**Hand-over note: visit to a low-voltage panel builder**

The customer retrofits metering into indoor switchboards whose busbars can't be taken apart. He needs a split-core busbar current transformer that opens, goes round the installed conductor and closes again. We expect 10,000 a year. Works cost should stay below 30 euros.

**Electrical**
- 1000/5 A at 50 Hz, 1.2 times rated current continuously, to IEC 61869-2.
- Class 0.5 at 5 VA and class 1 at 15 VA. To protect the meters, the security factor at 15 VA must not exceed 5.
- Highest voltage 720 V; test voltage 3 kV for one minute.
- Fault current 60 kA for one second, 150 kA peak.

**Conductors**
- One bar 80 x 10 mm lying flat, up to four bars 120 x 10 mm on edge, or a cable of 80 mm diameter.

**Room and mass**
- At most 180 mm wide, 220 mm high and 70 mm deep over everything that sticks out.
- At most 2 kg, since the conductor may carry it.
- Only 40 mm is free below the unit for opening it, and the fitter reaches it only from the front and the ends.

**Fitting**
- The removable part must not drop when its fasteners come out, and must not close the wrong way round.
- It must take the customer's clamp kit: M5 screws and M5 hexagon nuts (ISO 4032), up to 300 N per screw.
- It must also take his panel feet. Their T-heads need grooves 13 mm wide and 2 mm high behind a 10 mm neck, 120 mm apart.
- Secondary wires are 1.5 to 4 mm², from front or back. Each pole needs a second place for a shorting link.

**Surroundings**
- Dry and indoors, -40 to +60 °C. A 12 mm test finger must not reach the terminals.

# The design

**1. What the burden and the room demand**

At 5 A, 15 VA means 3 V. About 0.14 ohm of hot winding adds 0.7 V, so the core must support 3.7 V accurately, yet saturate before five times that.

The window is 81 x 126 mm, for the 80 mm bar or cable and the 120 mm bars. The width limit leaves (180 - 81) / 2 = 49.5 mm for each leg; I use 41 mm. The body becomes 163 x 199.5 x 41 mm.

**2. Opening in 40 mm**

A hinged bottom member 157 mm wide would swing down by about its own width. Bolts from below would need room for their length and a spanner. So the bottom member, the yoke, slides straight down, and its two bolts enter from the front.

Tongues on the body reach into the yoke. The latch tips are the lowest points, at 5 mm above the base, and the yoke's ends reach 35 mm. After 30 mm of travel the yoke can be drawn forward.

**3. A core that saturates in time**

The core is one ring of grain-oriented steel, 11 x 20 mm in section. With 95% steel in the section, flux density at 15 VA is 3.7 / (4.44 x 50 x 199 x 0.00022 x 0.95) = 0.40 T. Saturation near 1.9 T gives a security factor of about 1.9 / 0.40 = 4.7.

Twice the section would improve accuracy, but the factor would pass 9. The core's 525 mm x 220 mm² x 95% x 7.65 g/cm³ = 0.84 kg would double too, for about 2.5 kg in all. Nickel-iron needs less magnetising current, but costs too much for this price.

**4. 199 turns, shared by both legs**

One coil on one leg would leave more leakage flux across the window. I put 100 turns on the left leg and 99 on the right, in series. The missing turn raises the secondary current by 0.5% and offsets the magnetising current.

The wire is 1.8 mm copper, 2.54 mm². At 6 A it carries 2.4 A/mm². Each coil has two layers, so both ends leave at the top. The same bobbin serves both legs.

**5. Joint faces that stay together**

A gap of 0.01 mm at both joints needs 0.40 x 0.00002 / (4π x 10⁻⁷) = 6.4 A peak. That is 4.5 A rms, or 0.45% of the primary current. The faces are therefore lapped and pressed together.

Rigid clamping by the housing fails in heat. Over 165 mm and 30 K, polycarbonate outgrows steel by about 0.26 mm. Instead, the closing core floats on two springs of 7.7 N/mm, compressed 4.4 mm to 34 N each. The same growth costs each spring only 2 N.

With the yoke off, the closing core rises 4 mm to ribs under the roof and stays captive. When the yoke closes, the steel therefore meets 4 mm before the plastic.

**6. A yoke that hangs on without its bolts**

A latch on each tongue hooks 1 mm under a sill in the yoke's end. The arm is 2.4 mm thick and 26 mm long. Clicking under the sill strains its root by 1.5 x 2.4 x 1 / 26² = 0.5%, which polycarbonate stands. A finger reaches it through an opening in the yoke's end.

The M5 bolts pass 0.6 mm behind the arms and limit how far a finger can press them. Once fitted, the bolts hold the yoke without help from the latches. They carry the 68 N spring load in shear, and up to 4 x 300 = 1200 N more from the clamp screws on the yoke. They screw into brass inserts, so nobody has to hold a nut behind.

**7. Keeping the bar away from the core joint**

The yoke's roof turns up 5 mm into each leg as a baffle. The surface path from window to core is then about 8.7 + 5 + 2.4 = 16 mm. The baffles are 16.5 mm deep in front and 13.5 mm behind, with openings to suit. A reversed yoke stops about 4 mm short.

**8. Welded shells instead of resin**

Filling the body's free room with resin would take about 300 cm³. At 1.6 g/cm³ that adds 0.48 kg to the 1.66 kg of the dry design, which breaks the 2 kg limit.

I choose 2.5 mm shells in flame-retardant polycarbonate, split at mid-depth. It moulds accurately and welds ultrasonically. A stepped lip lengthens the path through the seam, and a film liner backs it up under the core's cross-member.

**9. Clamps and wires**

Each face has four forks with bored barrels on the body and two open forks on the yoke. They take the M5 nuts and screws and stand 9.5 mm proud, for 60 mm overall.

The yoke's forks have open saddles, so the nut bears on less area there than on the body.

Each pole is a brass block with a blind 3.3 mm bore at both ends. One takes the wire, the other the shorting link.

**Making 10,000 a year**

- Shells: injection moulding. Grooves and baffles run along the pull; slides form the body's lug bores.
- Cores: wind strip, anneal, impregnate, cut through the straight legs and lap. Each pair stays together.
- Bobbins: injection moulding in glass-filled polyamide, with two slides meeting in the bore.
- Coils: spindle winding, varnish and polyester tape.
- Terminals: sawn brass bar, drilled, tapped and nickel-plated.
- Springs: coiled spring steel.
- Liner, rubber pads and label: die-cut; the liner is folded hot.
- Bought: M5 x 50 bolts, M5 inserts and M3 terminal screws.

**Assembly**

1. Wind and tape the bobbins.
2. Fix liner and pads to the U-core. Slide on the coils with silicone adhesive in their bores.
3. Run the screws into the terminals.
4. Lay the core in the back shell, splice the link, solder the leads and check ratio and polarity with the closing core held on. Lay in the terminals.
5. Weld on the front shell and apply the label.
6. Heat-set the inserts in the back yoke shell. Add closing core and springs; weld on the front yoke shell.
7. Oil the core faces, push on the yoke and fit the bolts.
8. Test insulation and accuracy.

**Check against the brief**

- Ratio and both accuracy classes: to be tested, also with the bar off-centre.
- Security factor: about 4.7 at 15 VA, close to 5; to be tested. It rises with smaller burdens. At 60 Hz it would be about 5.7, so this core suits 50 Hz only.
- 1.2 times rated current: 6² x 0.14 = 5 W in the winding; temperature rise to be tested.
- 720 V, 3 kV and the fault currents: to be tested.
- Conductors: met, with only 0.5 mm a side for the 80 mm sizes.
- Size: met, 163 x 199.5 x 60 mm.
- Mass: met, 1.66 kg.
- Room below: met, 30 mm.
- Access from front and ends: met for opening and closing; missed for the terminal screws, which are driven from above. Before release, the terminals must be set one above the other with their screws facing the end; the model still has the screws driven from above. The hood, the barriers between the poles, the label's place and the leads' paths have to be worked out anew. The hardest is the lead to the upper terminal: it needs slack for soldering, but has little room to bow so close under the roof. Missed also for the clamp screws at the top and on the yoke, which turn from above and below. Their seats must be moved to the body's legs, facing the ends, unless the customer can do with the three on each face that already do; he has yet to be asked.
- Yoke held without bolts: to be tested. I expect it to settle about 1 mm, so a hand must press it home while the bolts start.
- Wrong way round: met; it can't close.
- Clamp kit: the seats fit. Creep under 300 N in the yoke's forks is to be tested. With all four yoke screws tight, each bolt presses on the 2.5 mm front wall with about 1268 / 4 / (5 x 2.5) = 25 MPa. That is high for a lasting load on polycarbonate, so if screws are still to be used on the yoke, the wall needs thicker bosses there, to be worked out before release.
- Panel feet: met, 13 x 2 mm grooves with 10 mm necks, 120 mm apart.
- Wires and shorting link: met, two 3.3 mm bores per pole.
- Test finger: met; the screwdriver slots are 4.5 mm wide and the wire entries 3.8 x 5 mm.
- -40 to +60 °C: the springs follow the growth; to be tested.
- Cost: not costed, so the 30 euros aren't shown; parts, labour and tooling have to be added up first. Silicon steel, one bobbin for both legs and moulded shells serve it.

The welded shells can't be opened for repair, and nothing is sealed against dust.

design.py (build123d, millimetres) builds the pieces and their assembly, and ends with product, the parts list, where each made piece names the folder of its shop programs. Its other words: bodies: what moves as one, the first standing still; joins: how the copies of a body hold; joints: a tree, each at 0 in the pose drawn; after: joints that move first; lifted: off the floor for this move; stops: copies that meet at the end of a range; followers: pushed along until they touch; springs: their two ends; order: each copy with the way it comes from, and how far; show: about six seconds of the product at work; comes_out: pulls right out; along: threaded on before the wire is fixed; in_place: wound, tied or threaded where it sits; limbs: a latch, tab or flap that bends as part of its piece; yearly: how many are made in a year; spec: the ratings, loads, sizes and flows of such a product; tools: tool points with their payload; harnesses: wires and cables with their ends, holds and runs, cut to length.

FILE: design.py
"""Split-core busbar current transformer, 1000/5 A, window 81 x 126."""
from functools import cache
from math import cos, radians, sin, tan

from build123d import *


# Shells and cores lie flat: x across, y up the product, z from the seam toward the front.
WIDTH, HEIGHT, HALF = 163, 199.5, 20.5
WINDOW_W, WINDOW_H = 81, 126  # CT window for bars 80 x 10 flat or 120 x 10 on edge
SPLIT = 35
WINDOW_MID, WINDOW_TOP = SPLIT + WINDOW_H / 2, SPLIT + WINDOW_H
CORNER_R, STEP_R, EDGE_R = 2, 1.5, 0.8
WALL, RIB, ROOT_R, PLAY = 2.5, 1.2, 0.6, 0.25
INSIDE = HALF - WALL
DRAFT, RIB_DRAFT, SHUT_DRAFT = 1, 0.5, 3
LIP_W, LIP_H, TALL_LIP_H, LIP_PLAY = 1.2, 2, 5.5, 0.15  # stepped seam
DIRECTOR, MELT = 0.45, 0.3  # the lip's ridge, and how much of it the ultrasonic weld melts down

# Bar clamps: each fork takes an ISO 4032 M5 nut, each barrel an M5 screw.
# These and the panel feet are loose fittings; only their seats are drawn
LUG_H, LUG_PITCH, LUG_SET_BACK = 9.5, 25, 6
FORK_L, FORK_W, FORK_GAP, NUT_L, NUT_W = 9, 13, 6.6, 5, 8.3
BARREL_L, BARREL_W, BARREL_H, BARREL_R = 9, 9, 9.2, 3
LUG_BORE, LUG_AXIS = 5.1, 5
BACKING_L, BACKING_W, BACKING_T = 34, 36, 1.3
FIN_X, FIN_Y, GUSSET_L, GUSSET_H, GUSSET_W = 10, 29.2, 9, 4.5, 1.5
LUGS = [Location((x, y, HALF), angle) * Pos(LUG_SET_BACK, 0) for x, y, angle in (
    (-WINDOW_W / 2, WINDOW_MID - LUG_PITCH / 2, 180), (-WINDOW_W / 2, WINDOW_MID + LUG_PITCH / 2, 180),
    (WINDOW_W / 2, WINDOW_MID, 0), (0, WINDOW_TOP, 90))]

# Terminal corner and label
HOOD_X, HOOD_Y, HOOD_HALF, HOOD_WALL = 65.5, 179, 12.5, 2
POLE_X, POLE_PITCH, ENTRY_Y, ENTRY_W, ENTRY_H = 71.8, 8.4, 184.5, 3.8, 5
POLES = (POLE_X - POLE_PITCH / 2, POLE_X + POLE_PITCH / 2)
SLOT_W, SLOT_L = 4.5, 20  # a 0.8 x 4 screwdriver turns in them
LABEL_X, RECESS_L, RECESS_W, RECESS_DEPTH, LABEL_T = 42, 40, 34, 1.2, 0.2
TERMINAL_W, TERMINAL_H, TERMINAL_L, TERMINAL_TOP = 5.5, 10, 20, 6
TERMINAL_BOTTOM, POCKET_W = TERMINAL_TOP - TERMINAL_H, TERMINAL_W + 2 * PLAY
WIRE_BORE, BORE_DEPTH = 3.3, 7  # pillar terminal for 1.5 to 4 mm2; no strand passes beside the screw
DRILL_POINT = 0.3 * WIRE_BORE
LEAD_HOLE, LEAD_NOTCH = 2, 4
SCREW_D, SCREW_PITCH, SCREW_L, SCREW_Y = 3, 0.5, 8, 6
HEAD_D, HEAD_H = 5.5, 2  # the heads are captive under the slots

# Yoke
YOKE_W, YOKE_BOTTOM, YOKE_R = 157, 1.8, 3
BOLT_X, BOLT_Y, BOLT_D, BOLT_PITCH, BOLT_L, BOLT_HOLE = 70, 17, 5, 0.8, 50, 5.3
BOLTS = [(-BOLT_X, BOLT_Y), (BOLT_X, BOLT_Y)]
FOOT_X, GROOVE_W, GROOVE_NECK, GROOVE_H, GROOVE_TOP, RIDGE_W = 60, 13, 10, 2, 5.7, 3
OPENING_Y, OPENING_R = 11, 5
TONGUE_IN, TONGUE_OUT, TONGUE_TIP, TONGUE_R, TONGUE_WALL = 53, 75.5, 10, 5, 2
TONGUE_HALF, EYE_R, TAPER_W, TAPER_L = INSIDE - PLAY, 4.5, 2, 4
MOUTH_X, CHANNEL_X, CHANNEL_HALF = 52.1, 64.9, 15
GUIDES, GUIDE_T = (-44, -32, -FIN_X, FIN_X, 32, 44), 1.3
BOLT_THREAD, INSERT_D, INSERT_L, BOSS_D, BOSS_H = 16, 6, 6, 12, 4.5

# The yoke's roof turns up into each leg as a baffle between the bar and the core's joint.
# It is longer in front than behind, so the yoke goes on one way round only
BAFFLE_X, BAFFLE_H, FRONT_BAFFLE, BACK_BAFFLE, BAFFLE_PLAY, LEAD_IN = 49.2, 5, 16.5, 13.5, 0.6, 0.5

# A latch on each tongue clicks under the sill of the yoke's end opening, through which a finger frees it.
LATCH_T, LATCH_FROM, LATCH_TO, LATCH_TIP, LATCH_GAP, LATCH_SLIT = 2.4, 0.6, 11, 5, 1.8, 1.5
HOOK, HOOK_LAND, HOOK_RAKE, LATCH_SWING = 1, 0.6, 5, 3.5
BUTTON_Y, BUTTON_L, BUTTON_H = 16, 7, 1.2
SILL_X, SILL_Y, LATCH_X = YOKE_W / 2 - WALL, 9, TONGUE_OUT - LATCH_T

# Core: one wound ring, cut so that the U's joint faces stand proud of the body
BUILD, STRIP, BEND_R, LEG_X = 11, 20, 5, 58.5  # the section saturates near five times rated current with 15 VA
CORE_BOTTOM, CORE_CUT, CORE_TOP, CORE_PLAY = 15.5, 33.5, 181, 0.4
FLOAT, OVERTRAVEL = 4, 1.5  # the closing core follows tolerances and the shells' growth in heat
TRACK = (-BAFFLE_X, BAFFLE_X, CORE_BOTTOM - OVERTRAVEL, CORE_BOTTOM + BUILD + FLOAT)
SPRING_X, SPRING_D, SPRING_WIRE, SPRING_FREE = 38, 10, 1.2, 15.6  # 34 N each when shut, 3 N with the yoke off
SPRING_L = CORE_BOTTOM - YOKE_BOTTOM - WALL
CRADLES = (-36, -12, 12, 36)
LINER_L, LINER_T, LINER_R = 88, 0.35, 0.5
PAD_L, PAD_W, PAD_T, PAD_SQUEEZE = 80, 8, 2, 0.4

# Secondary: two layers on each leg
TURNS, WIRE, AMPS = 100, 1.8, 5
TRIM = 1  # turns left off the right coil, to make up for the magnetising current
COIL_L, COIL_BUILD, WRAP_T = 99, 4, 0.3
FORMER_W, FORMER_L, FORMER_R = 16, 23.6, 2.7
FLANGE, FLANGE_T, COLLAR, LEAD_SLOT = 4.7, 1.6, 3, 10
BOBBIN_L = COIL_L + 2 * (FLANGE_T + COLLAR)
ABOVE, BELOW = (Align.CENTER, Align.CENTER, Align.MIN), (Align.CENTER, Align.CENTER, Align.MAX)


def span(x0, x1, y0, y1, mode=Mode.ADD):
    """A rectangle in the open sketch, given by its edges."""
    with Locations(((x0 + x1) / 2, (y0 + y1) / 2)):
        Rectangle(x1 - x0, y1 - y0, mode=mode)


def drafted(amount, angle, mode=Mode.ADD):
    """Extrudes the last sketch along z; it narrows on the way, or widens if the angle is negative."""
    solids = []
    for solid in extrude(amount=abs(amount), dir=(0, 0, amount), mode=Mode.PRIVATE).solids():
        base, *sides, _ = solid.faces().sort_by(Axis.Z, reverse=amount < 0)
        solids.append(solid.draft(sides, Plane(base.center(), z_dir=(0, 0, amount)), angle))
    return add(solids, mode=mode)


def ridge(outline, height):
    """A back shell's lip, with the energy director on top."""
    with BuildPart() as lip:
        add(outline)
        drafted(height, RIB_DRAFT)
        chamfer(lip.edges().group_by(Axis.Z)[-1], DIRECTOR)
    return lip.part


def rebate(outline, height):
    """The room for a lip in a front shell."""
    with BuildPart() as room:
        with BuildSketch():
            offset(outline, LIP_PLAY, kind=Kind.INTERSECTION)
        drafted(height - MELT, RIB_DRAFT)
    return room.part


def body_outline(inset=0):
    """The inverted U; inside, its wall steps down under the label."""
    with BuildSketch() as outline:
        span(inset - WIDTH / 2, WIDTH / 2 - inset, SPLIT + inset, HEIGHT - inset)
        span(-WINDOW_W / 2 - inset, WINDOW_W / 2 + inset, 0, WINDOW_TOP + inset, Mode.SUBTRACT)
        if inset:
            fillet(outline.vertices(), WALL / 2)
            span(LABEL_X - RECESS_L / 2 - inset, WIDTH, HEIGHT - RECESS_DEPTH - inset, HEIGHT, Mode.SUBTRACT)
    return outline.sketch


def body_lip():
    """The step in the seam, all round but for the core's legs and the terminal hood"""
    with BuildSketch() as lip:
        add(body_outline(WALL - LIP_W))
        add(body_outline(WALL), mode=Mode.SUBTRACT)
        with Locations((-LEG_X, SPLIT), (LEG_X, SPLIT)):
            Rectangle(2 * (LEG_X - BAFFLE_X + WALL), 4 * WALL, mode=Mode.SUBTRACT)
        span(HOOD_X - WALL, WIDTH, HOOD_Y, HEIGHT, Mode.SUBTRACT)
    return lip.sketch


def barriers():
    """Tall lips between the poles and outside them: 7 mm of creepage, welded shut"""
    with BuildSketch() as lips:
        for x in POLES:
            span(x + POCKET_W / 2, x + POCKET_W / 2 + LIP_W, HOOD_Y - HOOD_WALL, HEIGHT - CORNER_R)
    return lips.sketch


def fork():
    """Two lipped cheeks, thick at the root, and the wall that takes a clamp nut's thrust."""
    with BuildPart() as cheeks:
        with BuildSketch():
            RectangleRounded(FORK_L, FORK_W, EDGE_R)
        drafted(LUG_H, SHUT_DRAFT)
        with BuildSketch():
            Rectangle(NUT_L, NUT_W)
            span(-FORK_L, 0, -FORK_GAP / 2, FORK_GAP / 2)
        drafted(LUG_H, -RIB_DRAFT, Mode.SUBTRACT)
    return cheeks.part


def lug_bore(length):
    with BuildPart() as bore:
        with Locations(Pos(0, 0, LUG_AXIS) * Rot(0, 90, 0)):
            Cone(LUG_BORE / 2, LUG_BORE / 2 + length * tan(radians(RIB_DRAFT)), length, align=ABOVE)
    return bore.part


def lug():
    """A fork with a barrel behind it; +x points away from the window."""
    with BuildPart() as part:
        with BuildSketch():
            span(FORK_L / 2 - 1, FORK_L / 2 + BARREL_L, -BARREL_W / 2, BARREL_W / 2)
        drafted(BARREL_H, DRAFT)
        fillet(part.edges().filter_by(Axis.X).group_by(Axis.Z)[-1], BARREL_R)
        add(fork())
        add(lug_bore(FORK_L + BARREL_L), mode=Mode.SUBTRACT)
    return part.part


def fins():
    """A fork on two gussets, with an open saddle for the screw; +x points away from the window."""
    root, pitch = FORK_L / 2, (FORK_W + NUT_W) / 2
    with BuildPart() as part:
        add(fork())
        with BuildSketch(Plane.YZ), Locations((0, LUG_AXIS)):  # the nut bears all round the saddle
            Circle(LUG_BORE / 2)
            Trapezoid(LUG_BORE + 2 * LUG_H * tan(radians(RIB_DRAFT)), LUG_H, 90 + RIB_DRAFT, align=(Align.CENTER, Align.MIN))
        extrude(amount=FORK_L, mode=Mode.SUBTRACT)
        for y in (-pitch / 2, pitch / 2):
            with BuildSketch():
                span(root - 1.5, root + GUSSET_L, y - GUSSET_W / 2, y + GUSSET_W / 2)
            with BuildSketch(Plane.XY.offset(GUSSET_H)):
                span(root - 1.5, root - EDGE_R, y - RIB / 2, y + RIB / 2)
            loft(ruled=True)
    return part.part


@cache
def body_outside():
    """Half of the body with its tongues, before it is hollowed."""
    with BuildPart() as body:
        with BuildSketch() as tongue:
            span(TONGUE_IN, TONGUE_OUT, TONGUE_TIP, SPLIT + WALL)
            fillet(tongue.vertices().group_by(Axis.Y)[0], TONGUE_R)
        drafted(TONGUE_HALF, SHUT_DRAFT)
        chamfer(body.edges().group_by(Axis.Z)[-1], EDGE_R)
        with BuildSketch(Plane.YZ), Locations((TONGUE_TIP + 1 + TAPER_L, TONGUE_HALF)):  # lead-in
            Polygon((0, 0), (-2 * TAPER_L, 0), (-2 * TAPER_L, -2 * TAPER_W), align=None)
        extrude(amount=WIDTH, mode=Mode.SUBTRACT)
        mirror(about=Plane.YZ)
        with BuildSketch() as outline:
            add(body_outline())
            fillet(outline.vertices().group_by(Axis.Y)[1], EDGE_R)
            fillet(outline.vertices().group_by(Axis.Y)[-1], CORNER_R)
        drafted(HALF, DRAFT)
        with BuildSketch(Plane.XY.offset(HOOD_HALF)):  # step before the terminals
            span(HOOD_X, WIDTH, HOOD_Y, HEIGHT + WALL)
        drafted(HALF, -DRAFT, Mode.SUBTRACT)
        corners = [(x, y, (HOOD_HALF + HALF) / 2) for x, y in ((HOOD_X, HEIGHT), (WIDTH / 2, HOOD_Y))]
        fillet([body.edges().sort_by_distance(corner)[0] for corner in corners], STEP_R)
        _, hood, *_, face = body.faces().filter_by(Plane.XY).sort_by(Axis.Z)
        rim = [e for e in hood.edges() if e.center().X > HOOD_X + 1 and e.center().Y > HOOD_Y + 1]
        fillet([*face.edges(), *rim], EDGE_R)
    return body.part


def leg_openings(baffle):
    """Where the core's legs leave the body and the yoke's baffles enter it"""
    with BuildPart() as openings:
        with BuildSketch(Plane.XY.offset(STRIP / 2 + PLAY)), Locations((LEG_X, SPLIT)):
            Rectangle(BUILD + 2 * CORE_PLAY, 3 * WALL)
        drafted(-STRIP / 2 - PLAY, -SHUT_DRAFT)
        with BuildSketch():
            span(BAFFLE_X - BAFFLE_PLAY, TONGUE_IN + 1.5, SPLIT - WALL, SPLIT + 2 * WALL)
        drafted(baffle + BAFFLE_PLAY, SHUT_DRAFT)
        mirror(about=Plane.YZ)
    return openings.part


def top_openings(reach=1):
    """The label's recess and the two screwdriver slots."""
    with BuildPart() as openings:
        with BuildSketch(Plane.XZ.offset(RECESS_DEPTH - HEIGHT)), Locations((LABEL_X, 0)):
            RectangleRounded(RECESS_L, RECESS_W, EDGE_R)
        extrude(amount=-RECESS_DEPTH - reach)
        with BuildSketch(Plane.XZ.offset(WALL + PLAY - HEIGHT)), Locations([(x, 0) for x in POLES]):
            SlotOverall(SLOT_L, SLOT_W, rotation=90)
        extrude(amount=-WALL - PLAY - reach)
    return openings.part


def body_half(baffle):
    """What the front and back shells have in common."""
    hood_inside = TERMINAL_L / 2 + PLAY
    with BuildPart() as shell:
        add(body_outside())
        with BuildSketch() as room:
            add(body_outline(WALL))
            span(HOOD_X - WALL, WIDTH, HOOD_Y - HOOD_WALL, HEIGHT, Mode.SUBTRACT)
            fillet(room.vertices().sort_by_distance((HOOD_X, HOOD_Y))[0], WALL / 2)
        drafted(INSIDE, DRAFT, Mode.SUBTRACT)
        fillet(shell.edges(Select.LAST).group_by(Axis.Z)[-1], ROOT_R)

        # Cradles for the core; the leads pass between their tips
        with BuildSketch(Plane.XY.offset(LEAD_SLOT / 2)):
            for x in CRADLES:
                span(x - RIB / 2, x + RIB / 2, WINDOW_TOP + 2, HEIGHT - 2)
        drafted(INSIDE - LEAD_SLOT / 2, -RIB_DRAFT)
        seat = STRIP / 2 + LINER_T + PAD_T - PAD_SQUEEZE
        with BuildSketch(Plane.XY.offset(seat)):
            span(-PAD_L / 2, PAD_L / 2, CORE_TOP - BUILD - LINER_R - LINER_T, CORE_TOP)
        drafted(-seat, -RIB_DRAFT, Mode.SUBTRACT)

        # Ribs beyond the bobbins' flanges
        tip = FORMER_L / 2 + 1
        with BuildSketch(Plane.XY.offset(tip)), Locations((0, WINDOW_MID)):
            with GridLocations((WIDTH + WINDOW_W) / 2, COIL_L + 2 * (FLANGE_T + PLAY) + RIB, 2, 2):
                Rectangle((WIDTH - WINDOW_W) / 2 - WALL, RIB)
        drafted(INSIDE - tip, -RIB_DRAFT)

        # Tongues: a flared channel, whose end wall lines up the closing core, and coring above the bolt's eye
        with BuildSketch():
            span(BAFFLE_X, CHANNEL_X, 0, SPLIT)
            with Locations((CHANNEL_X, TONGUE_TIP + TAPER_L)):
                Polygon((0, 0), (0, -2 * TAPER_L), (2 * TAPER_W, -2 * TAPER_L), align=None)
            span(CHANNEL_X + RIB, TONGUE_OUT - TONGUE_WALL, BOLT_Y + EYE_R, SPLIT)
        hollow = drafted(CHANNEL_HALF, SHUT_DRAFT, Mode.SUBTRACT)
        mirror(hollow, Plane.YZ, mode=Mode.SUBTRACT)
        with BuildSketch(Plane.XY.offset(INSIDE)), Locations(BOLTS):
            Circle(BOLT_HOLE / 2)
        drafted(-INSIDE, -RIB_DRAFT, Mode.SUBTRACT)
        add(leg_openings(baffle), mode=Mode.SUBTRACT)

        # Pockets for the terminals and their screws, and notches for the leads
        with BuildSketch(), Locations([(x, ENTRY_Y + TERMINAL_TOP - TERMINAL_H / 2) for x in POLES]):
            Rectangle(POCKET_W, TERMINAL_H + 2 * PLAY)
        drafted(hood_inside, RIB_DRAFT, Mode.SUBTRACT)
        with BuildSketch():
            for x in POLES:
                span(x - POCKET_W / 2, x + POCKET_W / 2, ENTRY_Y, HEIGHT - WALL)
        drafted(SCREW_Y + HEAD_D / 2 + 2 * PLAY, RIB_DRAFT, Mode.SUBTRACT)
        with BuildSketch():
            span(HOOD_X - 2 * WALL, POLES[0], ENTRY_Y - LEAD_NOTCH / 2, ENTRY_Y + LEAD_NOTCH / 2)
            span(POLES[1] - LEAD_NOTCH / 2, POLES[1] + LEAD_NOTCH / 2, HOOD_Y - 2 * WALL, ENTRY_Y)
        drafted(LEAD_NOTCH / 2, SHUT_DRAFT, Mode.SUBTRACT)

        with BuildSketch(Plane.XY.offset(hood_inside)), Locations([(x, ENTRY_Y) for x in POLES]):
            Rectangle(ENTRY_W, ENTRY_H)  # wire entries
        drafted(WALL, DRAFT, Mode.SUBTRACT)
        add(top_openings(), mode=Mode.SUBTRACT)

        with Locations(LUGS):
            add(lug())
        for place in LUGS:  # the wall is thicker behind each lug
            with BuildSketch(place * Pos(1 - LUG_SET_BACK, 0, -WALL)):
                span(0, BACKING_L, -BACKING_W / 2, BACKING_W / 2)
            drafted(-BACKING_T, 45)
        with BuildSketch(*[place * Pos((FORK_L + BARREL_L) / 2 - 1, 0, -WALL - BACKING_T) for place in LUGS]):
            RectangleRounded(BARREL_L - 1, BARREL_W - 2, 1.5)  # coring under each barrel
        drafted(WALL - 0.5, 20, Mode.SUBTRACT)
    return shell.part


def raked(x, below=0):
    """A point under the sill, whose face is raked so that the load draws the hook in."""
    return x, SILL_Y - below + (x - SILL_X) * tan(radians(HOOK_RAKE))


def latch():
    """The right latch: an arm that hangs from the leg, with a button for the finger and a ramp under its hook."""
    nose = raked(SILL_X + HOOK, PLAY)
    with BuildPart() as arm:
        with BuildSketch(Plane.XY.offset(LATCH_FROM)) as outline:
            Polygon((LATCH_X, SPLIT), (LATCH_X, LATCH_TIP), (SILL_X - HOOK, LATCH_TIP), (nose[0], nose[1] - HOOK_LAND),
                    nose, raked(TONGUE_OUT, PLAY), (TONGUE_OUT, SPLIT), align=None)
            span(LATCH_X - 1, TONGUE_OUT + 1, SPLIT, SPLIT + 1)
            fillet(outline.vertices().group_by(Axis.Y)[-2].sort_by(Axis.X)[1:3], ROOT_R)
            with Locations((TONGUE_OUT + BUTTON_H / 2, BUTTON_Y)):
                Trapezoid(BUTTON_L, BUTTON_H, 30, rotation=-90)
        drafted(LATCH_TO - LATCH_FROM, RIB_DRAFT)
    return arm.part


def latch_rooms(depth):
    """What the tongues leave free round the latches; the bolts' eyes close beyond it"""
    with BuildPart() as rooms:
        with BuildSketch():
            span(LATCH_X - LATCH_GAP, WIDTH / 2, 0, SPLIT)
        drafted(depth, RIB_DRAFT)
        mirror(about=Plane.YZ)
    return rooms.part


def make_front_shell():
    with BuildPart() as shell:
        add(body_half(FRONT_BAFFLE))
        add([rebate(body_lip(), LIP_H), rebate(barriers(), TALL_LIP_H), latch_rooms(LATCH_TO + LATCH_SLIT)], mode=Mode.SUBTRACT)
        mirror(add(latch()), Plane.YZ)
    return shell.part


def make_back_shell():
    with BuildPart() as shell:
        mirror(body_half(BACK_BAFFLE), Plane.XY)
        add([ridge(body_lip(), LIP_H), ridge(barriers(), TALL_LIP_H)])
    return shell.part


@cache
def yoke_outside():
    """Half of the yoke, before it is hollowed."""
    with BuildPart() as yoke:
        with BuildSketch() as outline:
            span(-YOKE_W / 2, YOKE_W / 2, YOKE_BOTTOM, SPLIT)
            fillet(outline.vertices().group_by(Axis.Y)[0], YOKE_R)
        drafted(HALF, RIB_DRAFT)
        fillet(yoke.edges().group_by(Axis.Z)[-1], EDGE_R)
        with BuildSketch(), Locations((0, RIDGE_W / 2)):  # ridges that it stands on
            with GridLocations(2 * FOOT_X + GROOVE_NECK + RIDGE_W - 1, 0, 2, 1):
                RectangleRounded(RIDGE_W + 1, RIDGE_W, 1.2)
        drafted(HALF - 1, RIB_DRAFT)
        with BuildSketch():  # T-grooves for the panel feet
            for x in (-FOOT_X, FOOT_X):
                span(x - GROOVE_W / 2, x + GROOVE_W / 2, GROOVE_TOP - GROOVE_H, GROOVE_TOP)
                span(x - GROOVE_NECK / 2, x + GROOVE_NECK / 2, -1, GROOVE_TOP)
        drafted(HALF, -RIB_DRAFT, Mode.SUBTRACT)
    return yoke.part


def yoke_mouths():
    """Where tongues and core pass through the yoke's roof; eased for the core's bend and for the U's legs"""
    low, top, out = SPLIT - 2 * WALL, SPLIT + BAFFLE_H, TONGUE_OUT + PLAY
    with BuildPart() as mouths:
        with BuildSketch():
            Polygon((MOUTH_X - WALL, low), (out, low), (out, top + WALL), (MOUTH_X - 2 * LEAD_IN, top + WALL),
                    (MOUTH_X, top - WALL), (MOUTH_X, SPLIT), align=None)
        drafted(INSIDE, SHUT_DRAFT)
        mirror(about=Plane.YZ)
    return mouths.part


def end_openings():
    """The openings in the front half of the yoke's ends."""
    with BuildPart() as openings:
        with BuildSketch():
            span(BOLT_X, YOKE_W / 2 + WALL, OPENING_Y, SPLIT + WALL)
        drafted(INSIDE, SHUT_DRAFT)
        fillet(openings.edges().group_by(Axis.Z)[-1].sort_by(Axis.Y)[0], OPENING_R)
        mirror(about=Plane.YZ)
    return openings.part


def yoke_lip():
    """The step in the seam, along floor and roof and up the baffles"""
    with BuildSketch() as lip:
        span(-BAFFLE_X - LIP_W, BAFFLE_X + LIP_W, SPLIT - WALL, SPLIT + BAFFLE_H)
        span(-BAFFLE_X, BAFFLE_X, SPLIT - WALL + LIP_W, HEIGHT, Mode.SUBTRACT)
        span(-BAFFLE_X, BAFFLE_X, YOKE_BOTTOM + WALL - LIP_W, YOKE_BOTTOM + WALL)
    return lip.sketch


def spring_seats():
    """Tall lips on the floor, so that each spring stands wholly in the back shell"""
    with BuildSketch() as lips, Locations([(x, YOKE_BOTTOM + WALL - LIP_W / 2) for x in (-SPRING_X, SPRING_X)]):
        Rectangle(SPRING_D, LIP_W)
    return lips.sketch


def yoke_half(baffle):
    """What the two yoke shells have in common."""
    with BuildPart() as shell:
        add(yoke_outside())
        with BuildSketch():
            span(BAFFLE_X, LEG_X, SPLIT - WALL, SPLIT + BAFFLE_H)
            mirror(about=Plane.YZ)
        drafted(baffle, SHUT_DRAFT)
        with BuildSketch():  # rooms between the guide ribs
            span(WALL - YOKE_W / 2, YOKE_W / 2 - WALL, YOKE_BOTTOM + WALL, SPLIT - WALL)
            with Locations((-FOOT_X, 0), (FOOT_X, 0)):
                RectangleRounded(GROOVE_W + 4, 2 * GROOVE_TOP + 4, 2, mode=Mode.SUBTRACT)
            for x in GUIDES:
                span(x - GUIDE_T / 2, x + GUIDE_T / 2, 0, SPLIT, Mode.SUBTRACT)
        drafted(INSIDE, RIB_DRAFT, Mode.SUBTRACT)
        fillet(shell.edges(Select.LAST).group_by(Axis.Z)[-1], ROOT_R)
        with BuildSketch(Plane.XY.offset(STRIP / 2 + PLAY)):  # the closing core's track
            span(*TRACK)
        drafted(-STRIP / 2 - PLAY, -RIB_DRAFT, Mode.SUBTRACT)
        with BuildSketch(Plane.XY.offset(SPRING_D / 2 + PLAY)):  # ribs that close the springs' cups
            for x in (-SPRING_X, SPRING_X):
                span(x - RIB / 2, x + RIB / 2, YOKE_BOTTOM + 1, CORE_BOTTOM - OVERTRAVEL)
        drafted(INSIDE - SPRING_D / 2 - PLAY, -RIB_DRAFT)
        add(yoke_mouths(), mode=Mode.SUBTRACT)
        with Locations(BOLTS):
            Hole(BOLT_HOLE / 2)
        with Locations([Location((x, FIN_Y, HALF), -90) for x in (-FIN_X, FIN_X)]):
            add(fins())
    return shell.part


def make_front_yoke_shell():
    with BuildPart() as shell:
        add(yoke_half(FRONT_BAFFLE))
        add([end_openings(), rebate(yoke_lip(), LIP_H), rebate(spring_seats(), TALL_LIP_H)], mode=Mode.SUBTRACT)
        with BuildSketch():  # pockets for the latches' hooks
            near, far = SILL_X - HOOK, SILL_X + HOOK + PLAY
            Polygon((near, YOKE_BOTTOM + WALL), (far, YOKE_BOTTOM + WALL), raked(far), raked(near), align=None)
            mirror(about=Plane.YZ)
        drafted(LATCH_TO + 1, RIB_DRAFT, Mode.SUBTRACT)
        with BuildSketch(Plane.XY.offset(TAPER_L)):  # the ribs' lead-in over the closing core
            span(*TRACK)
        drafted(-TAPER_L, -10, Mode.SUBTRACT)
    return shell.part


def make_back_yoke_shell():
    with BuildPart() as shell:
        mirror(yoke_half(BACK_BAFFLE), Plane.XY)
        add([ridge(yoke_lip(), LIP_H), ridge(spring_seats(), TALL_LIP_H)])
        with BuildSketch(Plane.XY.offset(-HALF)), Locations(BOLTS):  # bosses for the inserts
            Circle(BOSS_D / 2)
        drafted(-BOSS_H, SHUT_DRAFT)
        with Locations(BOLTS):
            Hole(INSERT_D / 2)
    return shell.part


def core_part(keep, cut=CORE_CUT):
    """One side of the cut ring."""
    with BuildPart() as core:
        with BuildSketch(), Locations((0, (CORE_BOTTOM + CORE_TOP) / 2)):
            RectangleRounded(2 * LEG_X + BUILD, CORE_TOP - CORE_BOTTOM, BEND_R + BUILD)
            RectangleRounded(2 * LEG_X - BUILD, CORE_TOP - CORE_BOTTOM - 2 * BUILD, BEND_R, mode=Mode.SUBTRACT)
        extrude(amount=STRIP / 2, both=True)
        split(bisect_by=Plane.ZX.offset(cut), keep=keep)
    return core.part


def make_u_core():
    return core_part(Keep.TOP)


def make_closing_core():
    return core_part(Keep.BOTTOM)


def former(grow=0):
    """The bobbin's section, crowned on two sides for draft."""
    x, y = FORMER_W / 2, FORMER_L / 2
    crown = y + x * tan(radians(DRAFT))
    with BuildSketch() as section:
        Polygon((x, y), (0, crown), (-x, y), (-x, -y), (0, -crown), (x, -y), align=None)
        fillet([v for v in section.vertices() if abs(v.X) > 1], FORMER_R)
        if grow:
            offset(amount=grow, kind=Kind.INTERSECTION)
    return section.sketch


def bobbin_bore():
    """The upper half of the bore, which widens toward the end."""
    with BuildPart() as bore:
        with BuildSketch():
            Rectangle(BUILD + 2 * PLAY, STRIP + 2 * PLAY)
        drafted(BOBBIN_L / 2, -RIB_DRAFT)
    return bore.part


def make_bobbin():
    root, rim = FORMER_W / 2, FORMER_W / 2 + FLANGE
    tip = FLANGE_T / 2 - rim * tan(radians(DRAFT))
    with BuildPart() as bobbin:
        with BuildSketch(Plane.XZ), Locations((0, (COIL_L + FLANGE_T) / 2)):  # flange
            Polygon((rim, tip), (0, FLANGE_T / 2), (-rim, tip), (-rim, -tip), (0, -FLANGE_T / 2), (rim, -tip), align=None)
        extrude(amount=STRIP, both=True)
        extrude(former(FLANGE), BOBBIN_L, mode=Mode.INTERSECT)
        with BuildSketch(), PolarLocations((root + rim) / 2, 2):  # slots for the leads
            Trapezoid(LEAD_SLOT + 1, FLANGE, 85, rotation=90)
        extrude(amount=BOBBIN_L, mode=Mode.SUBTRACT)
        extrude(former(), BOBBIN_L / 2)
        add(bobbin_bore(), mode=Mode.SUBTRACT)
        mirror(about=Plane.XY)
    return bobbin.part


def layer(inner, outer):
    with BuildPart() as tube:
        with BuildSketch():
            add(former(outer))
            add(former(inner), mode=Mode.SUBTRACT)
        extrude(amount=COIL_L / 2, both=True)
    return tube.part


def make_coil():
    return layer(0, COIL_BUILD)


def make_trimmed_coil():
    """Its outer layer is TRIM turns short, and is spread over the same room."""
    return make_coil()


def make_coil_wrap():
    return layer(COIL_BUILD, COIL_BUILD + WRAP_T)


def make_core_liner():
    """A channel of film under and beside the core's cross-member."""
    with BuildPart() as liner:
        with BuildSketch(Plane.YZ):
            with Locations((0, BUILD)):
                RectangleRounded(STRIP + 2 * LINER_T, 2 * BUILD, LINER_R + LINER_T)
                RectangleRounded(STRIP, 2 * (BUILD - LINER_T), LINER_R, mode=Mode.SUBTRACT)
            span(-STRIP, STRIP, 0, BUILD, Mode.INTERSECT)
        extrude(amount=LINER_L / 2, both=True)
    return liner.part


def make_core_pad():
    with BuildPart() as pad:
        with BuildSketch():
            RectangleRounded(PAD_L, PAD_W, EDGE_R)
        extrude(amount=PAD_T)
    return pad.part


def make_label():
    with BuildPart() as label:
        with BuildSketch():
            RectangleRounded(RECESS_L - 1, RECESS_W - 1, EDGE_R)
        extrude(amount=LABEL_T)
    return label.part


def make_terminal():
    """A pillar terminal with a blind bore at each end; the origin lies between them."""
    with BuildPart() as terminal:
        with Locations((0, 0, TERMINAL_TOP)):
            Box(TERMINAL_W, TERMINAL_L, TERMINAL_H, align=BELOW)
        with BuildSketch():
            r, end = WIRE_BORE / 2, TERMINAL_L / 2
            Polygon((0, end), (0, end - BORE_DEPTH - DRILL_POINT), (r, end - BORE_DEPTH), (r, end), align=None)
            mirror(about=Plane.XZ)
        revolve(axis=Axis.Y, mode=Mode.SUBTRACT)
        with Locations((0, -SCREW_Y, TERMINAL_TOP), (0, SCREW_Y, TERMINAL_TOP)):
            Hole(SCREW_D / 2, TERMINAL_TOP)
        with Locations(Plane.YZ):  # solder holes in the solid middle, for a lead from the side or from below
            Hole(LEAD_HOLE / 2)
        Cylinder(LEAD_HOLE / 2, TERMINAL_H, align=BELOW, mode=Mode.SUBTRACT)
    return terminal.part


def make_insert():
    """Brass heat-set insert M5; its knurl is drawn plain"""
    with BuildPart() as insert:
        Cylinder(INSERT_D / 2, INSERT_L, align=BELOW)
        Hole(BOLT_D / 2)
    return insert.part


def make_spring():
    with BuildPart() as spring:
        Cylinder(SPRING_D / 2, SPRING_L, align=ABOVE)
        Hole(SPRING_D / 2 - SPRING_WIRE)
    return spring.part


def make_bolt():
    """ISO 4014 M5 x 50: the tongues bear on its plain shank."""
    with BuildPart() as bolt:
        Cylinder(4.7, 3.5, align=ABOVE)
        chamfer(bolt.edges().sort_by(Axis.Z)[-1], 0.7)
        with BuildSketch():
            RegularPolygon(4, 6, major_radius=False)
        extrude(amount=3.5, mode=Mode.INTERSECT)
        Cylinder(BOLT_D / 2, BOLT_L, align=BELOW)
        chamfer(bolt.edges().sort_by(Axis.Z)[0], 0.6)
    return bolt.part


def make_terminal_screw():
    """M3 x 8 with an ISO 1207 head; its ball end fills the bore and cuts no strands."""
    with BuildPart() as screw:
        with Locations((0, 0, SCREW_D / 2 - SCREW_L)):
            Sphere(SCREW_D / 2, arc_size2=0, align=BELOW)
            Cylinder(SCREW_D / 2, SCREW_L - SCREW_D / 2, align=ABOVE)
        Cylinder(HEAD_D / 2, HEAD_H, align=ABOVE)
        with Locations((0, 0, HEAD_H)):
            Box(0.8, 2 * HEAD_D, 0.85, align=BELOW, mode=Mode.SUBTRACT)
    return screw.part


SCREWS = [(x, y, ENTRY_Y + SCREW_L) for x in POLES for y in (-SCREW_Y, SCREW_Y)]

if __name__ == "__main__":
    upright = Rot(90, 0, 0)
    legs = [Rot(0, 0, turn) * Pos(-LEG_X, 0, WINDOW_MID) for turn in (0, 180)]
    assembly = Compound(children=[
        upright * make_back_shell(),  # Back shell-1
        upright * make_front_shell(),  # Front shell-1
        upright * make_u_core(),  # U-core-1
        Pos(0, 0, CORE_TOP - BUILD - LINER_R - LINER_T) * make_core_liner(),  # Core liner-1
        *[Pos(0, s * (STRIP / 2 + LINER_T), CORE_TOP - BUILD / 2) * Rot(-90 * s, 0, 0) * make_core_pad() for s in (-1, 1)],  # Core pad
        *[leg * make_bobbin() for leg in legs],  # Bobbin
        legs[0] * make_coil(),  # Coil-1
        legs[1] * make_trimmed_coil(),  # Trimmed coil-1
        *[leg * make_coil_wrap() for leg in legs],  # Coil wrap
        *[Pos(x, 0, ENTRY_Y) * make_terminal() for x in POLES],  # Terminal
        *[Pos(at) * make_terminal_screw() for at in SCREWS],  # Terminal screw
        Pos(LABEL_X, 0, HEIGHT - RECESS_DEPTH) * make_label(),  # Label-1
        upright * make_back_yoke_shell(),  # Back yoke shell-1
        upright * make_front_yoke_shell(),  # Front yoke shell-1
        upright * make_closing_core(),  # Closing core-1
        *[Pos(x, 0, CORE_BOTTOM - SPRING_L) * make_spring() for x in (-SPRING_X, SPRING_X)],  # Spring
        *[Pos(x, -HALF, z) * upright * make_bolt() for x, z in BOLTS],  # Yoke bolt
        *[Pos(x, INSIDE, z) * upright * make_insert() for x, z in BOLTS],  # Insert
    ])

# Leads leave the top of each coil on its outer side. The coils are alike and the flux runs up one leg and down
# the other, so the link joins the two finishes and the starts go to the terminals
LEAD_X, LEAD_Y, LEAD_Z = LEG_X + (FORMER_W + COIL_BUILD) / 2, LEAD_SLOT / 4, WINDOW_MID + COIL_L / 2
TAPE_X, CORNER_RUN, S1_RUN, S2_RUN = 18, 76, 54, 46.5
S1_BOW, S2_BOW = [42, -LEAD_Y, 194], [POLES[1], 14.5, 163]
LEFT, RIGHT, START, FINISH = -1, 1, -1, 1
COILS = ("Coil-1", "Trimmed coil-1")
UP, DOWN, FRONT, BACK = [0, 0, 1], [0, 0, -1], [0, -1, 0], [0, 1, 0]
YOKE_OFF = 50
BOLT_OUT = 360 / BOLT_PITCH * (BOLT_L - 2)
# A terminal screw turns from the floor of the bore up to the hood's drafted roof.
SCREW_IN = -360 / SCREW_PITCH * WIRE_BORE / 2
SCREW_OUT = 360 / SCREW_PITCH * (HEIGHT - WALL - SCREW_Y * tan(radians(RIB_DRAFT)) - ENTRY_Y - SCREW_L - HEAD_H)


def coil_end(side, end):
    at = [side * LEAD_X, -side * end * LEAD_Y, LEAD_Z]
    return {"on": COILS[0] if side == LEFT else COILS[1], "by": "lead", "at": at, "out": UP}


def tapes(y):
    return {f"t{n}": {"by": "tape", "on": "U-core-1", "at": [x, y, CORE_TOP + 1.5], "along": [1, 0, 0]}
            for n, x in enumerate((-TAPE_X, TAPE_X), 1)}


def round_corner(side, y_leg, y_top):
    """The way of a lead up a leg and round the core's corner."""
    x, z, r = LEG_X - BUILD / 2 - BEND_R, CORE_TOP - BUILD - BEND_R, BEND_R + BUILD + 2
    return [[side * (x + r * cos(radians(a))), y_leg + (y_top - y_leg) * a / 90, z + r * sin(radians(a))] for a in (10, 30, 50, 70, 90)]


def harness(net, colour, ends, holds, *runs):
    return {"name": net, "after": "@core", "ends": ends, "holds": holds, "runs": [{"via": run, "dressed": True} for run in runs],
            "wires": [[net, f"{run[0]}.1", f"{run[-1]}.1", f"2.5 mm2 PTFE {colour}", 1.2 * AMPS] for run in runs]}


product = {
    "name": "Split-core busbar current transformer 1000/5 A",
    "yearly": 10000,
    "pieces": {
        "Front shell": {"folder": "front_shell", "material": "PC V0", "finish": "black plastic"},
        "Back shell": {"folder": "back_shell", "material": "PC V0", "finish": "black plastic"},
        "Front yoke shell": {"folder": "front_yoke_shell", "material": "PC V0", "finish": "black plastic"},
        "Back yoke shell": {"folder": "back_yoke_shell", "material": "PC V0", "finish": "black plastic"},
        "U-core": {"folder": "u_core", "material": "grain-oriented electrical steel", "finish": "steel"},
        "Closing core": {"folder": "closing_core", "material": "grain-oriented electrical steel", "finish": "steel"},
        "Bobbin": {"folder": "bobbin", "material": "PA6-GF30 V0", "finish": "white plastic"},
        "Coil": {"folder": "coil", "material": "copper winding", "finish": "copper"},
        "Trimmed coil": {"folder": "trimmed_coil", "material": "copper winding", "finish": "copper"},
        "Coil wrap": {"folder": "coil_wrap", "material": "insulation winding", "finish": "yellow plastic"},
        "Core liner": {"folder": "core_liner", "material": "polyester film", "finish": "white plastic"},
        "Core pad": {"folder": "core_pad", "material": "rubber EPDM", "finish": "black rubber"},
        "Terminal": {"folder": "terminal", "material": "brass C360", "finish": "nickel"},
        "Label": {"folder": "label", "material": "polyester film", "finish": "#d4d4d8 plastic"},
        "Spring": {"folder": "spring", "material": "spring steel", "finish": "steel"},
        "Yoke bolt": {"bought": "hexagon bolt M5 x 50, ISO 4014", "finish": "zinc steel", "material": "steel", "grams": 9,
                      "threads": [{"male": True, "d": BOLT_D, "pitch": BOLT_PITCH, "from": [0, 0, BOLT_THREAD - BOLT_L], "to": [0, 0, -BOLT_L]}]},
        "Insert": {"bought": "INSERT M5x6"},
        "Terminal screw": {"bought": "slotted cheese head terminal screw M3 x 8, ball end", "finish": "zinc steel", "material": "steel", "grams": 0.7,
                           "threads": [{"male": True, "d": SCREW_D, "pitch": SCREW_PITCH, "from": [0, 0, 0], "to": [0, 0, SCREW_D / 2 - SCREW_L]}]},
    },
    "bodies": {
        "body": ["Back shell-1", "Front shell-1"],
        "yoke": ["Back yoke shell-1", "Front yoke shell-1", "Spring-1", "Spring-2", "Insert-1", "Insert-2"],
        "closing core": ["Closing core-1"],
        **{f"bolt {n}": [f"Yoke bolt-{n}"] for n in (1, 2)},
        **{f"screw {n}": [f"Terminal screw-{n}"] for n in (1, 2, 3, 4)},
    },
    "joins": [
        # Ultrasonic welds; the ridges are drawn as moulded, MELT deep in the front shells
        ["Front shell-1", "Back shell-1", "weld"],
        ["Front yoke shell-1", "Back yoke shell-1", "weld"],
        *[[f"Insert-{n}", "Back yoke shell-1", "press"] for n in (1, 2)],
        ["Label-1", "Front shell-1", "glue"],
        ["Label-1", "Back shell-1", "glue"],
        ["Core liner-1", "U-core-1", "glue"],
        *[[f"Core pad-{n}", "Core liner-1", "glue"] for n in (1, 2)],
        *[[coil, f"Bobbin-{n}", "glue"] for n, coil in enumerate(COILS, 1)],
        *[[f"Coil wrap-{n}", coil, "glue"] for n, coil in enumerate(COILS, 1)],
        # Neutral-curing silicone adhesive fills the play in each bobbin's bore
        *[[f"Bobbin-{n}", "U-core-1", "glue"] for n in (1, 2)],
    ],
    "joints": [
        *[{"name": f"bolt {n}", "type": "screw", "on": "yoke", "moves": f"bolt {n}", "at": [x, INSIDE, z], "axis": FRONT,
           "pitch": BOLT_PITCH, "range": [0, BOLT_OUT], "comes_out": True} for n, (x, z) in enumerate(BOLTS, 1)],
        {"name": "yoke", "type": "slide", "on": "body", "moves": "yoke", "at": [0, 0, BOLT_Y], "axis": DOWN,
         "range": [0, YOKE_OFF], "comes_out": True, "lifted": True,
         "after": {"bolt 1": BOLT_OUT, "bolt 2": BOLT_OUT, "latch 1": LATCH_SWING, "latch 2": LATCH_SWING}},
        # The closing core also rocks on its two springs until both joint faces lie flat
        {"name": "float", "type": "slide", "on": "yoke", "moves": "closing core", "at": [0, 0, CORE_BOTTOM], "axis": UP,
         "range": [-OVERTRAVEL, FLOAT]},
        *[{"name": f"screw {n}", "type": "screw", "on": "body", "moves": f"screw {n}", "at": at, "axis": UP, "pitch": SCREW_PITCH,
           "range": [SCREW_IN, SCREW_OUT]} for n, at in enumerate(SCREWS, 1)],
    ],
    "limbs": [{"name": f"latch {n}", "of": "Front shell-1", "at": [side * (LATCH_X + LATCH_T / 2), -LATCH_TO / 2, SPLIT - 1],
               "box": [[side * TONGUE_OUT - 3, 0, 0], [side * TONGUE_OUT + 3, SPLIT - 1, LATCH_TO + LATCH_SLIT / 2]],
               "axis": [0, side, 0], "range": [0, LATCH_SWING], "after": {f"bolt {n}": BOLT_OUT}} for n, side in enumerate((LEFT, RIGHT), 1)],
    "stops": [
        {"joint": "yoke", "at": 0, "between": ["Back yoke shell-1", "Back shell-1"]},
        *[{"joint": "float", "at": end, "between": ["Closing core-1", "Back yoke shell-1"]} for end in (-OVERTRAVEL, FLOAT)],
        *[{"joint": f"screw {n}", "at": SCREW_IN, "between": [f"Terminal screw-{n}", f"Terminal-{(n + 1) // 2}"]} for n in (1, 2, 3, 4)],
        *[{"joint": f"screw {n}", "at": SCREW_OUT, "between": [f"Terminal screw-{n}", "Front shell-1" if n % 2 else "Back shell-1"]}
          for n in (1, 2, 3, 4)],
        *[{"joint": f"bolt {n}", "at": 0, "between": [f"Yoke bolt-{n}", "Front yoke shell-1"]} for n in (1, 2)],
    ],
    "followers": [{"joint": "float", "between": ["Closing core-1", "U-core-1"], "toward": 1}],
    "springs": [{"copy": f"Spring-{n}", "from": ["yoke", [x, 0, CORE_BOTTOM - SPRING_L]], "to": ["closing core", [x, 0, CORE_BOTTOM]]}
                for n, x in enumerate((-SPRING_X, SPRING_X), 1)],
    # Each terminal is soldered while it is held clear of the shell; the slack of its lead then lies in a bow
    "harnesses": [
        harness("S1", "red", {"a": coil_end(LEFT, START),
                              "b": {"on": "Terminal-1", "by": "solder", "at": [POLES[0] - TERMINAL_W / 2, 0, ENTRY_Y], "out": [-1, 0, 0]}},
                tapes(-LEAD_Y), ["a", CORNER_RUN, *round_corner(LEFT, -LEAD_Y, -LEAD_Y), "t1", 2 * TAPE_X, "t2", S1_RUN, S1_BOW, "b"]),
        harness("Link", "black", {"a": coil_end(LEFT, FINISH), "b": coil_end(RIGHT, FINISH),
                                  "joint": {"by": "splice", "at": [0, LEAD_Y, CORE_TOP + 2.5], "along": [1, 0, 0]}},
                tapes(LEAD_Y), ["a", CORNER_RUN, *round_corner(LEFT, LEAD_Y, LEAD_Y), "t1", TAPE_X, "joint"],
                ["joint", TAPE_X, "t2", CORNER_RUN, *round_corner(RIGHT, -LEAD_Y, LEAD_Y)[::-1], "b"]),
        harness("S2", "blue", {"a": coil_end(RIGHT, START),
                               "b": {"on": "Terminal-2", "by": "solder", "at": [POLES[1], 0, ENTRY_Y + TERMINAL_BOTTOM], "out": DOWN}},
                {}, ["a", S2_RUN, S2_BOW, "b"]),
    ],
    "order": [
        *[{"group": f"coil {n}", "steps": [
            {"put": [f"Bobbin-{n}"]},
            {"put": [coil], "in_place": "wound"},
            {"put": [f"Coil wrap-{n}"], "in_place": "wound"}]} for n, coil in enumerate(COILS, 1)],
        {"group": "core", "steps": [
            {"put": ["U-core-1"]},
            {"put": ["Core liner-1"], "from": DOWN, "travel": 150},
            {"put": ["Core pad-1"], "from": FRONT, "travel": 10},
            {"put": ["Core pad-2"], "from": BACK, "travel": 10},
            {"put": ["@coil 1"], "from": DOWN, "travel": 120},
            {"put": ["@coil 2"], "from": DOWN, "travel": 120}]},
        *[{"group": f"pole {n}", "steps": [
            {"put": [f"Terminal-{n}"]},
            {"put": [f"Terminal screw-{2 * n - 1}", f"Terminal screw-{2 * n}"], "from": UP, "travel": 12}]} for n in (1, 2)],
        {"group": "yoke", "steps": [
            {"put": ["Back yoke shell-1"]},
            {"put": ["Insert-1", "Insert-2"], "from": FRONT, "travel": 35},
            {"put": ["Closing core-1"], "from": FRONT, "travel": 25},
            {"put": ["Spring-1", "Spring-2"], "from": FRONT, "travel": 25},
            {"put": ["Front yoke shell-1"], "from": FRONT, "travel": 25}]},
        {"put": ["Back shell-1"]},
        {"put": ["@core"], "from": FRONT, "travel": 30},
        {"put": ["@pole 1"], "from": FRONT, "travel": 30},
        {"put": ["@pole 2"], "from": FRONT, "travel": 30},
        {"put": ["Front shell-1"], "from": FRONT, "travel": 30},
        {"put": ["Label-1"], "from": UP, "travel": 10},
        {"put": ["@yoke"], "from": DOWN, "travel": YOKE_OFF},
        {"put": ["Yoke bolt-1", "Yoke bolt-2"], "from": FRONT, "travel": 65},
    ],
    "show": [
        {"move": {"bolt 1": BOLT_OUT, "bolt 2": BOLT_OUT}, "seconds": 1.4},
        {"move": {"latch 1": LATCH_SWING, "latch 2": LATCH_SWING}, "seconds": 0.3},
        {"move": {"yoke": YOKE_OFF}, "seconds": 1.4},
        {"move": {"yoke": 0}, "seconds": 1.4},
        {"move": {"latch 1": 0, "latch 2": 0}, "seconds": 0.2},
        {"move": {"bolt 1": 0, "bolt 2": 0}, "seconds": 1.4},
    ],
    "spec": {
        "size": [WIDTH, 2 * (HALF + LUG_H), HEIGHT], "grams": 1660,
        "mates": [["Front shell-1", "CT window 80"]],
        # Both bolts come out, then both latches are pressed.
        "swap": {"pull": DOWN, "grip": "Front yoke shell-1", "release": "latch 1", "live": False, "tools": True},
        # Volts and amps are the primary's; the secondary carries 5 A at about 3 V.
        "volts": 720, "amps": 2 * TURNS * AMPS, "hz": 50, "ka": 60, "watts_lost": 3.5, "cooling": "AN", "ip": 20,
        "celsius": [-40, 60],
        # A bar-clamp screw, tightened to 0.3 N m, pushes its nut into the fork.
        "loads": [{"on": "Front shell-1", "newtons": 300, "way": [1, 0, 0],
                   "at": [WINDOW_W / 2 + LUG_SET_BACK + NUT_L / 2, -HALF - LUG_AXIS, WINDOW_MID]},
                  {"on": "Front yoke shell-1", "newtons": 300, "way": DOWN, "at": [FIN_X, -HALF - LUG_AXIS, FIN_Y - NUT_L / 2]}],
    },
}
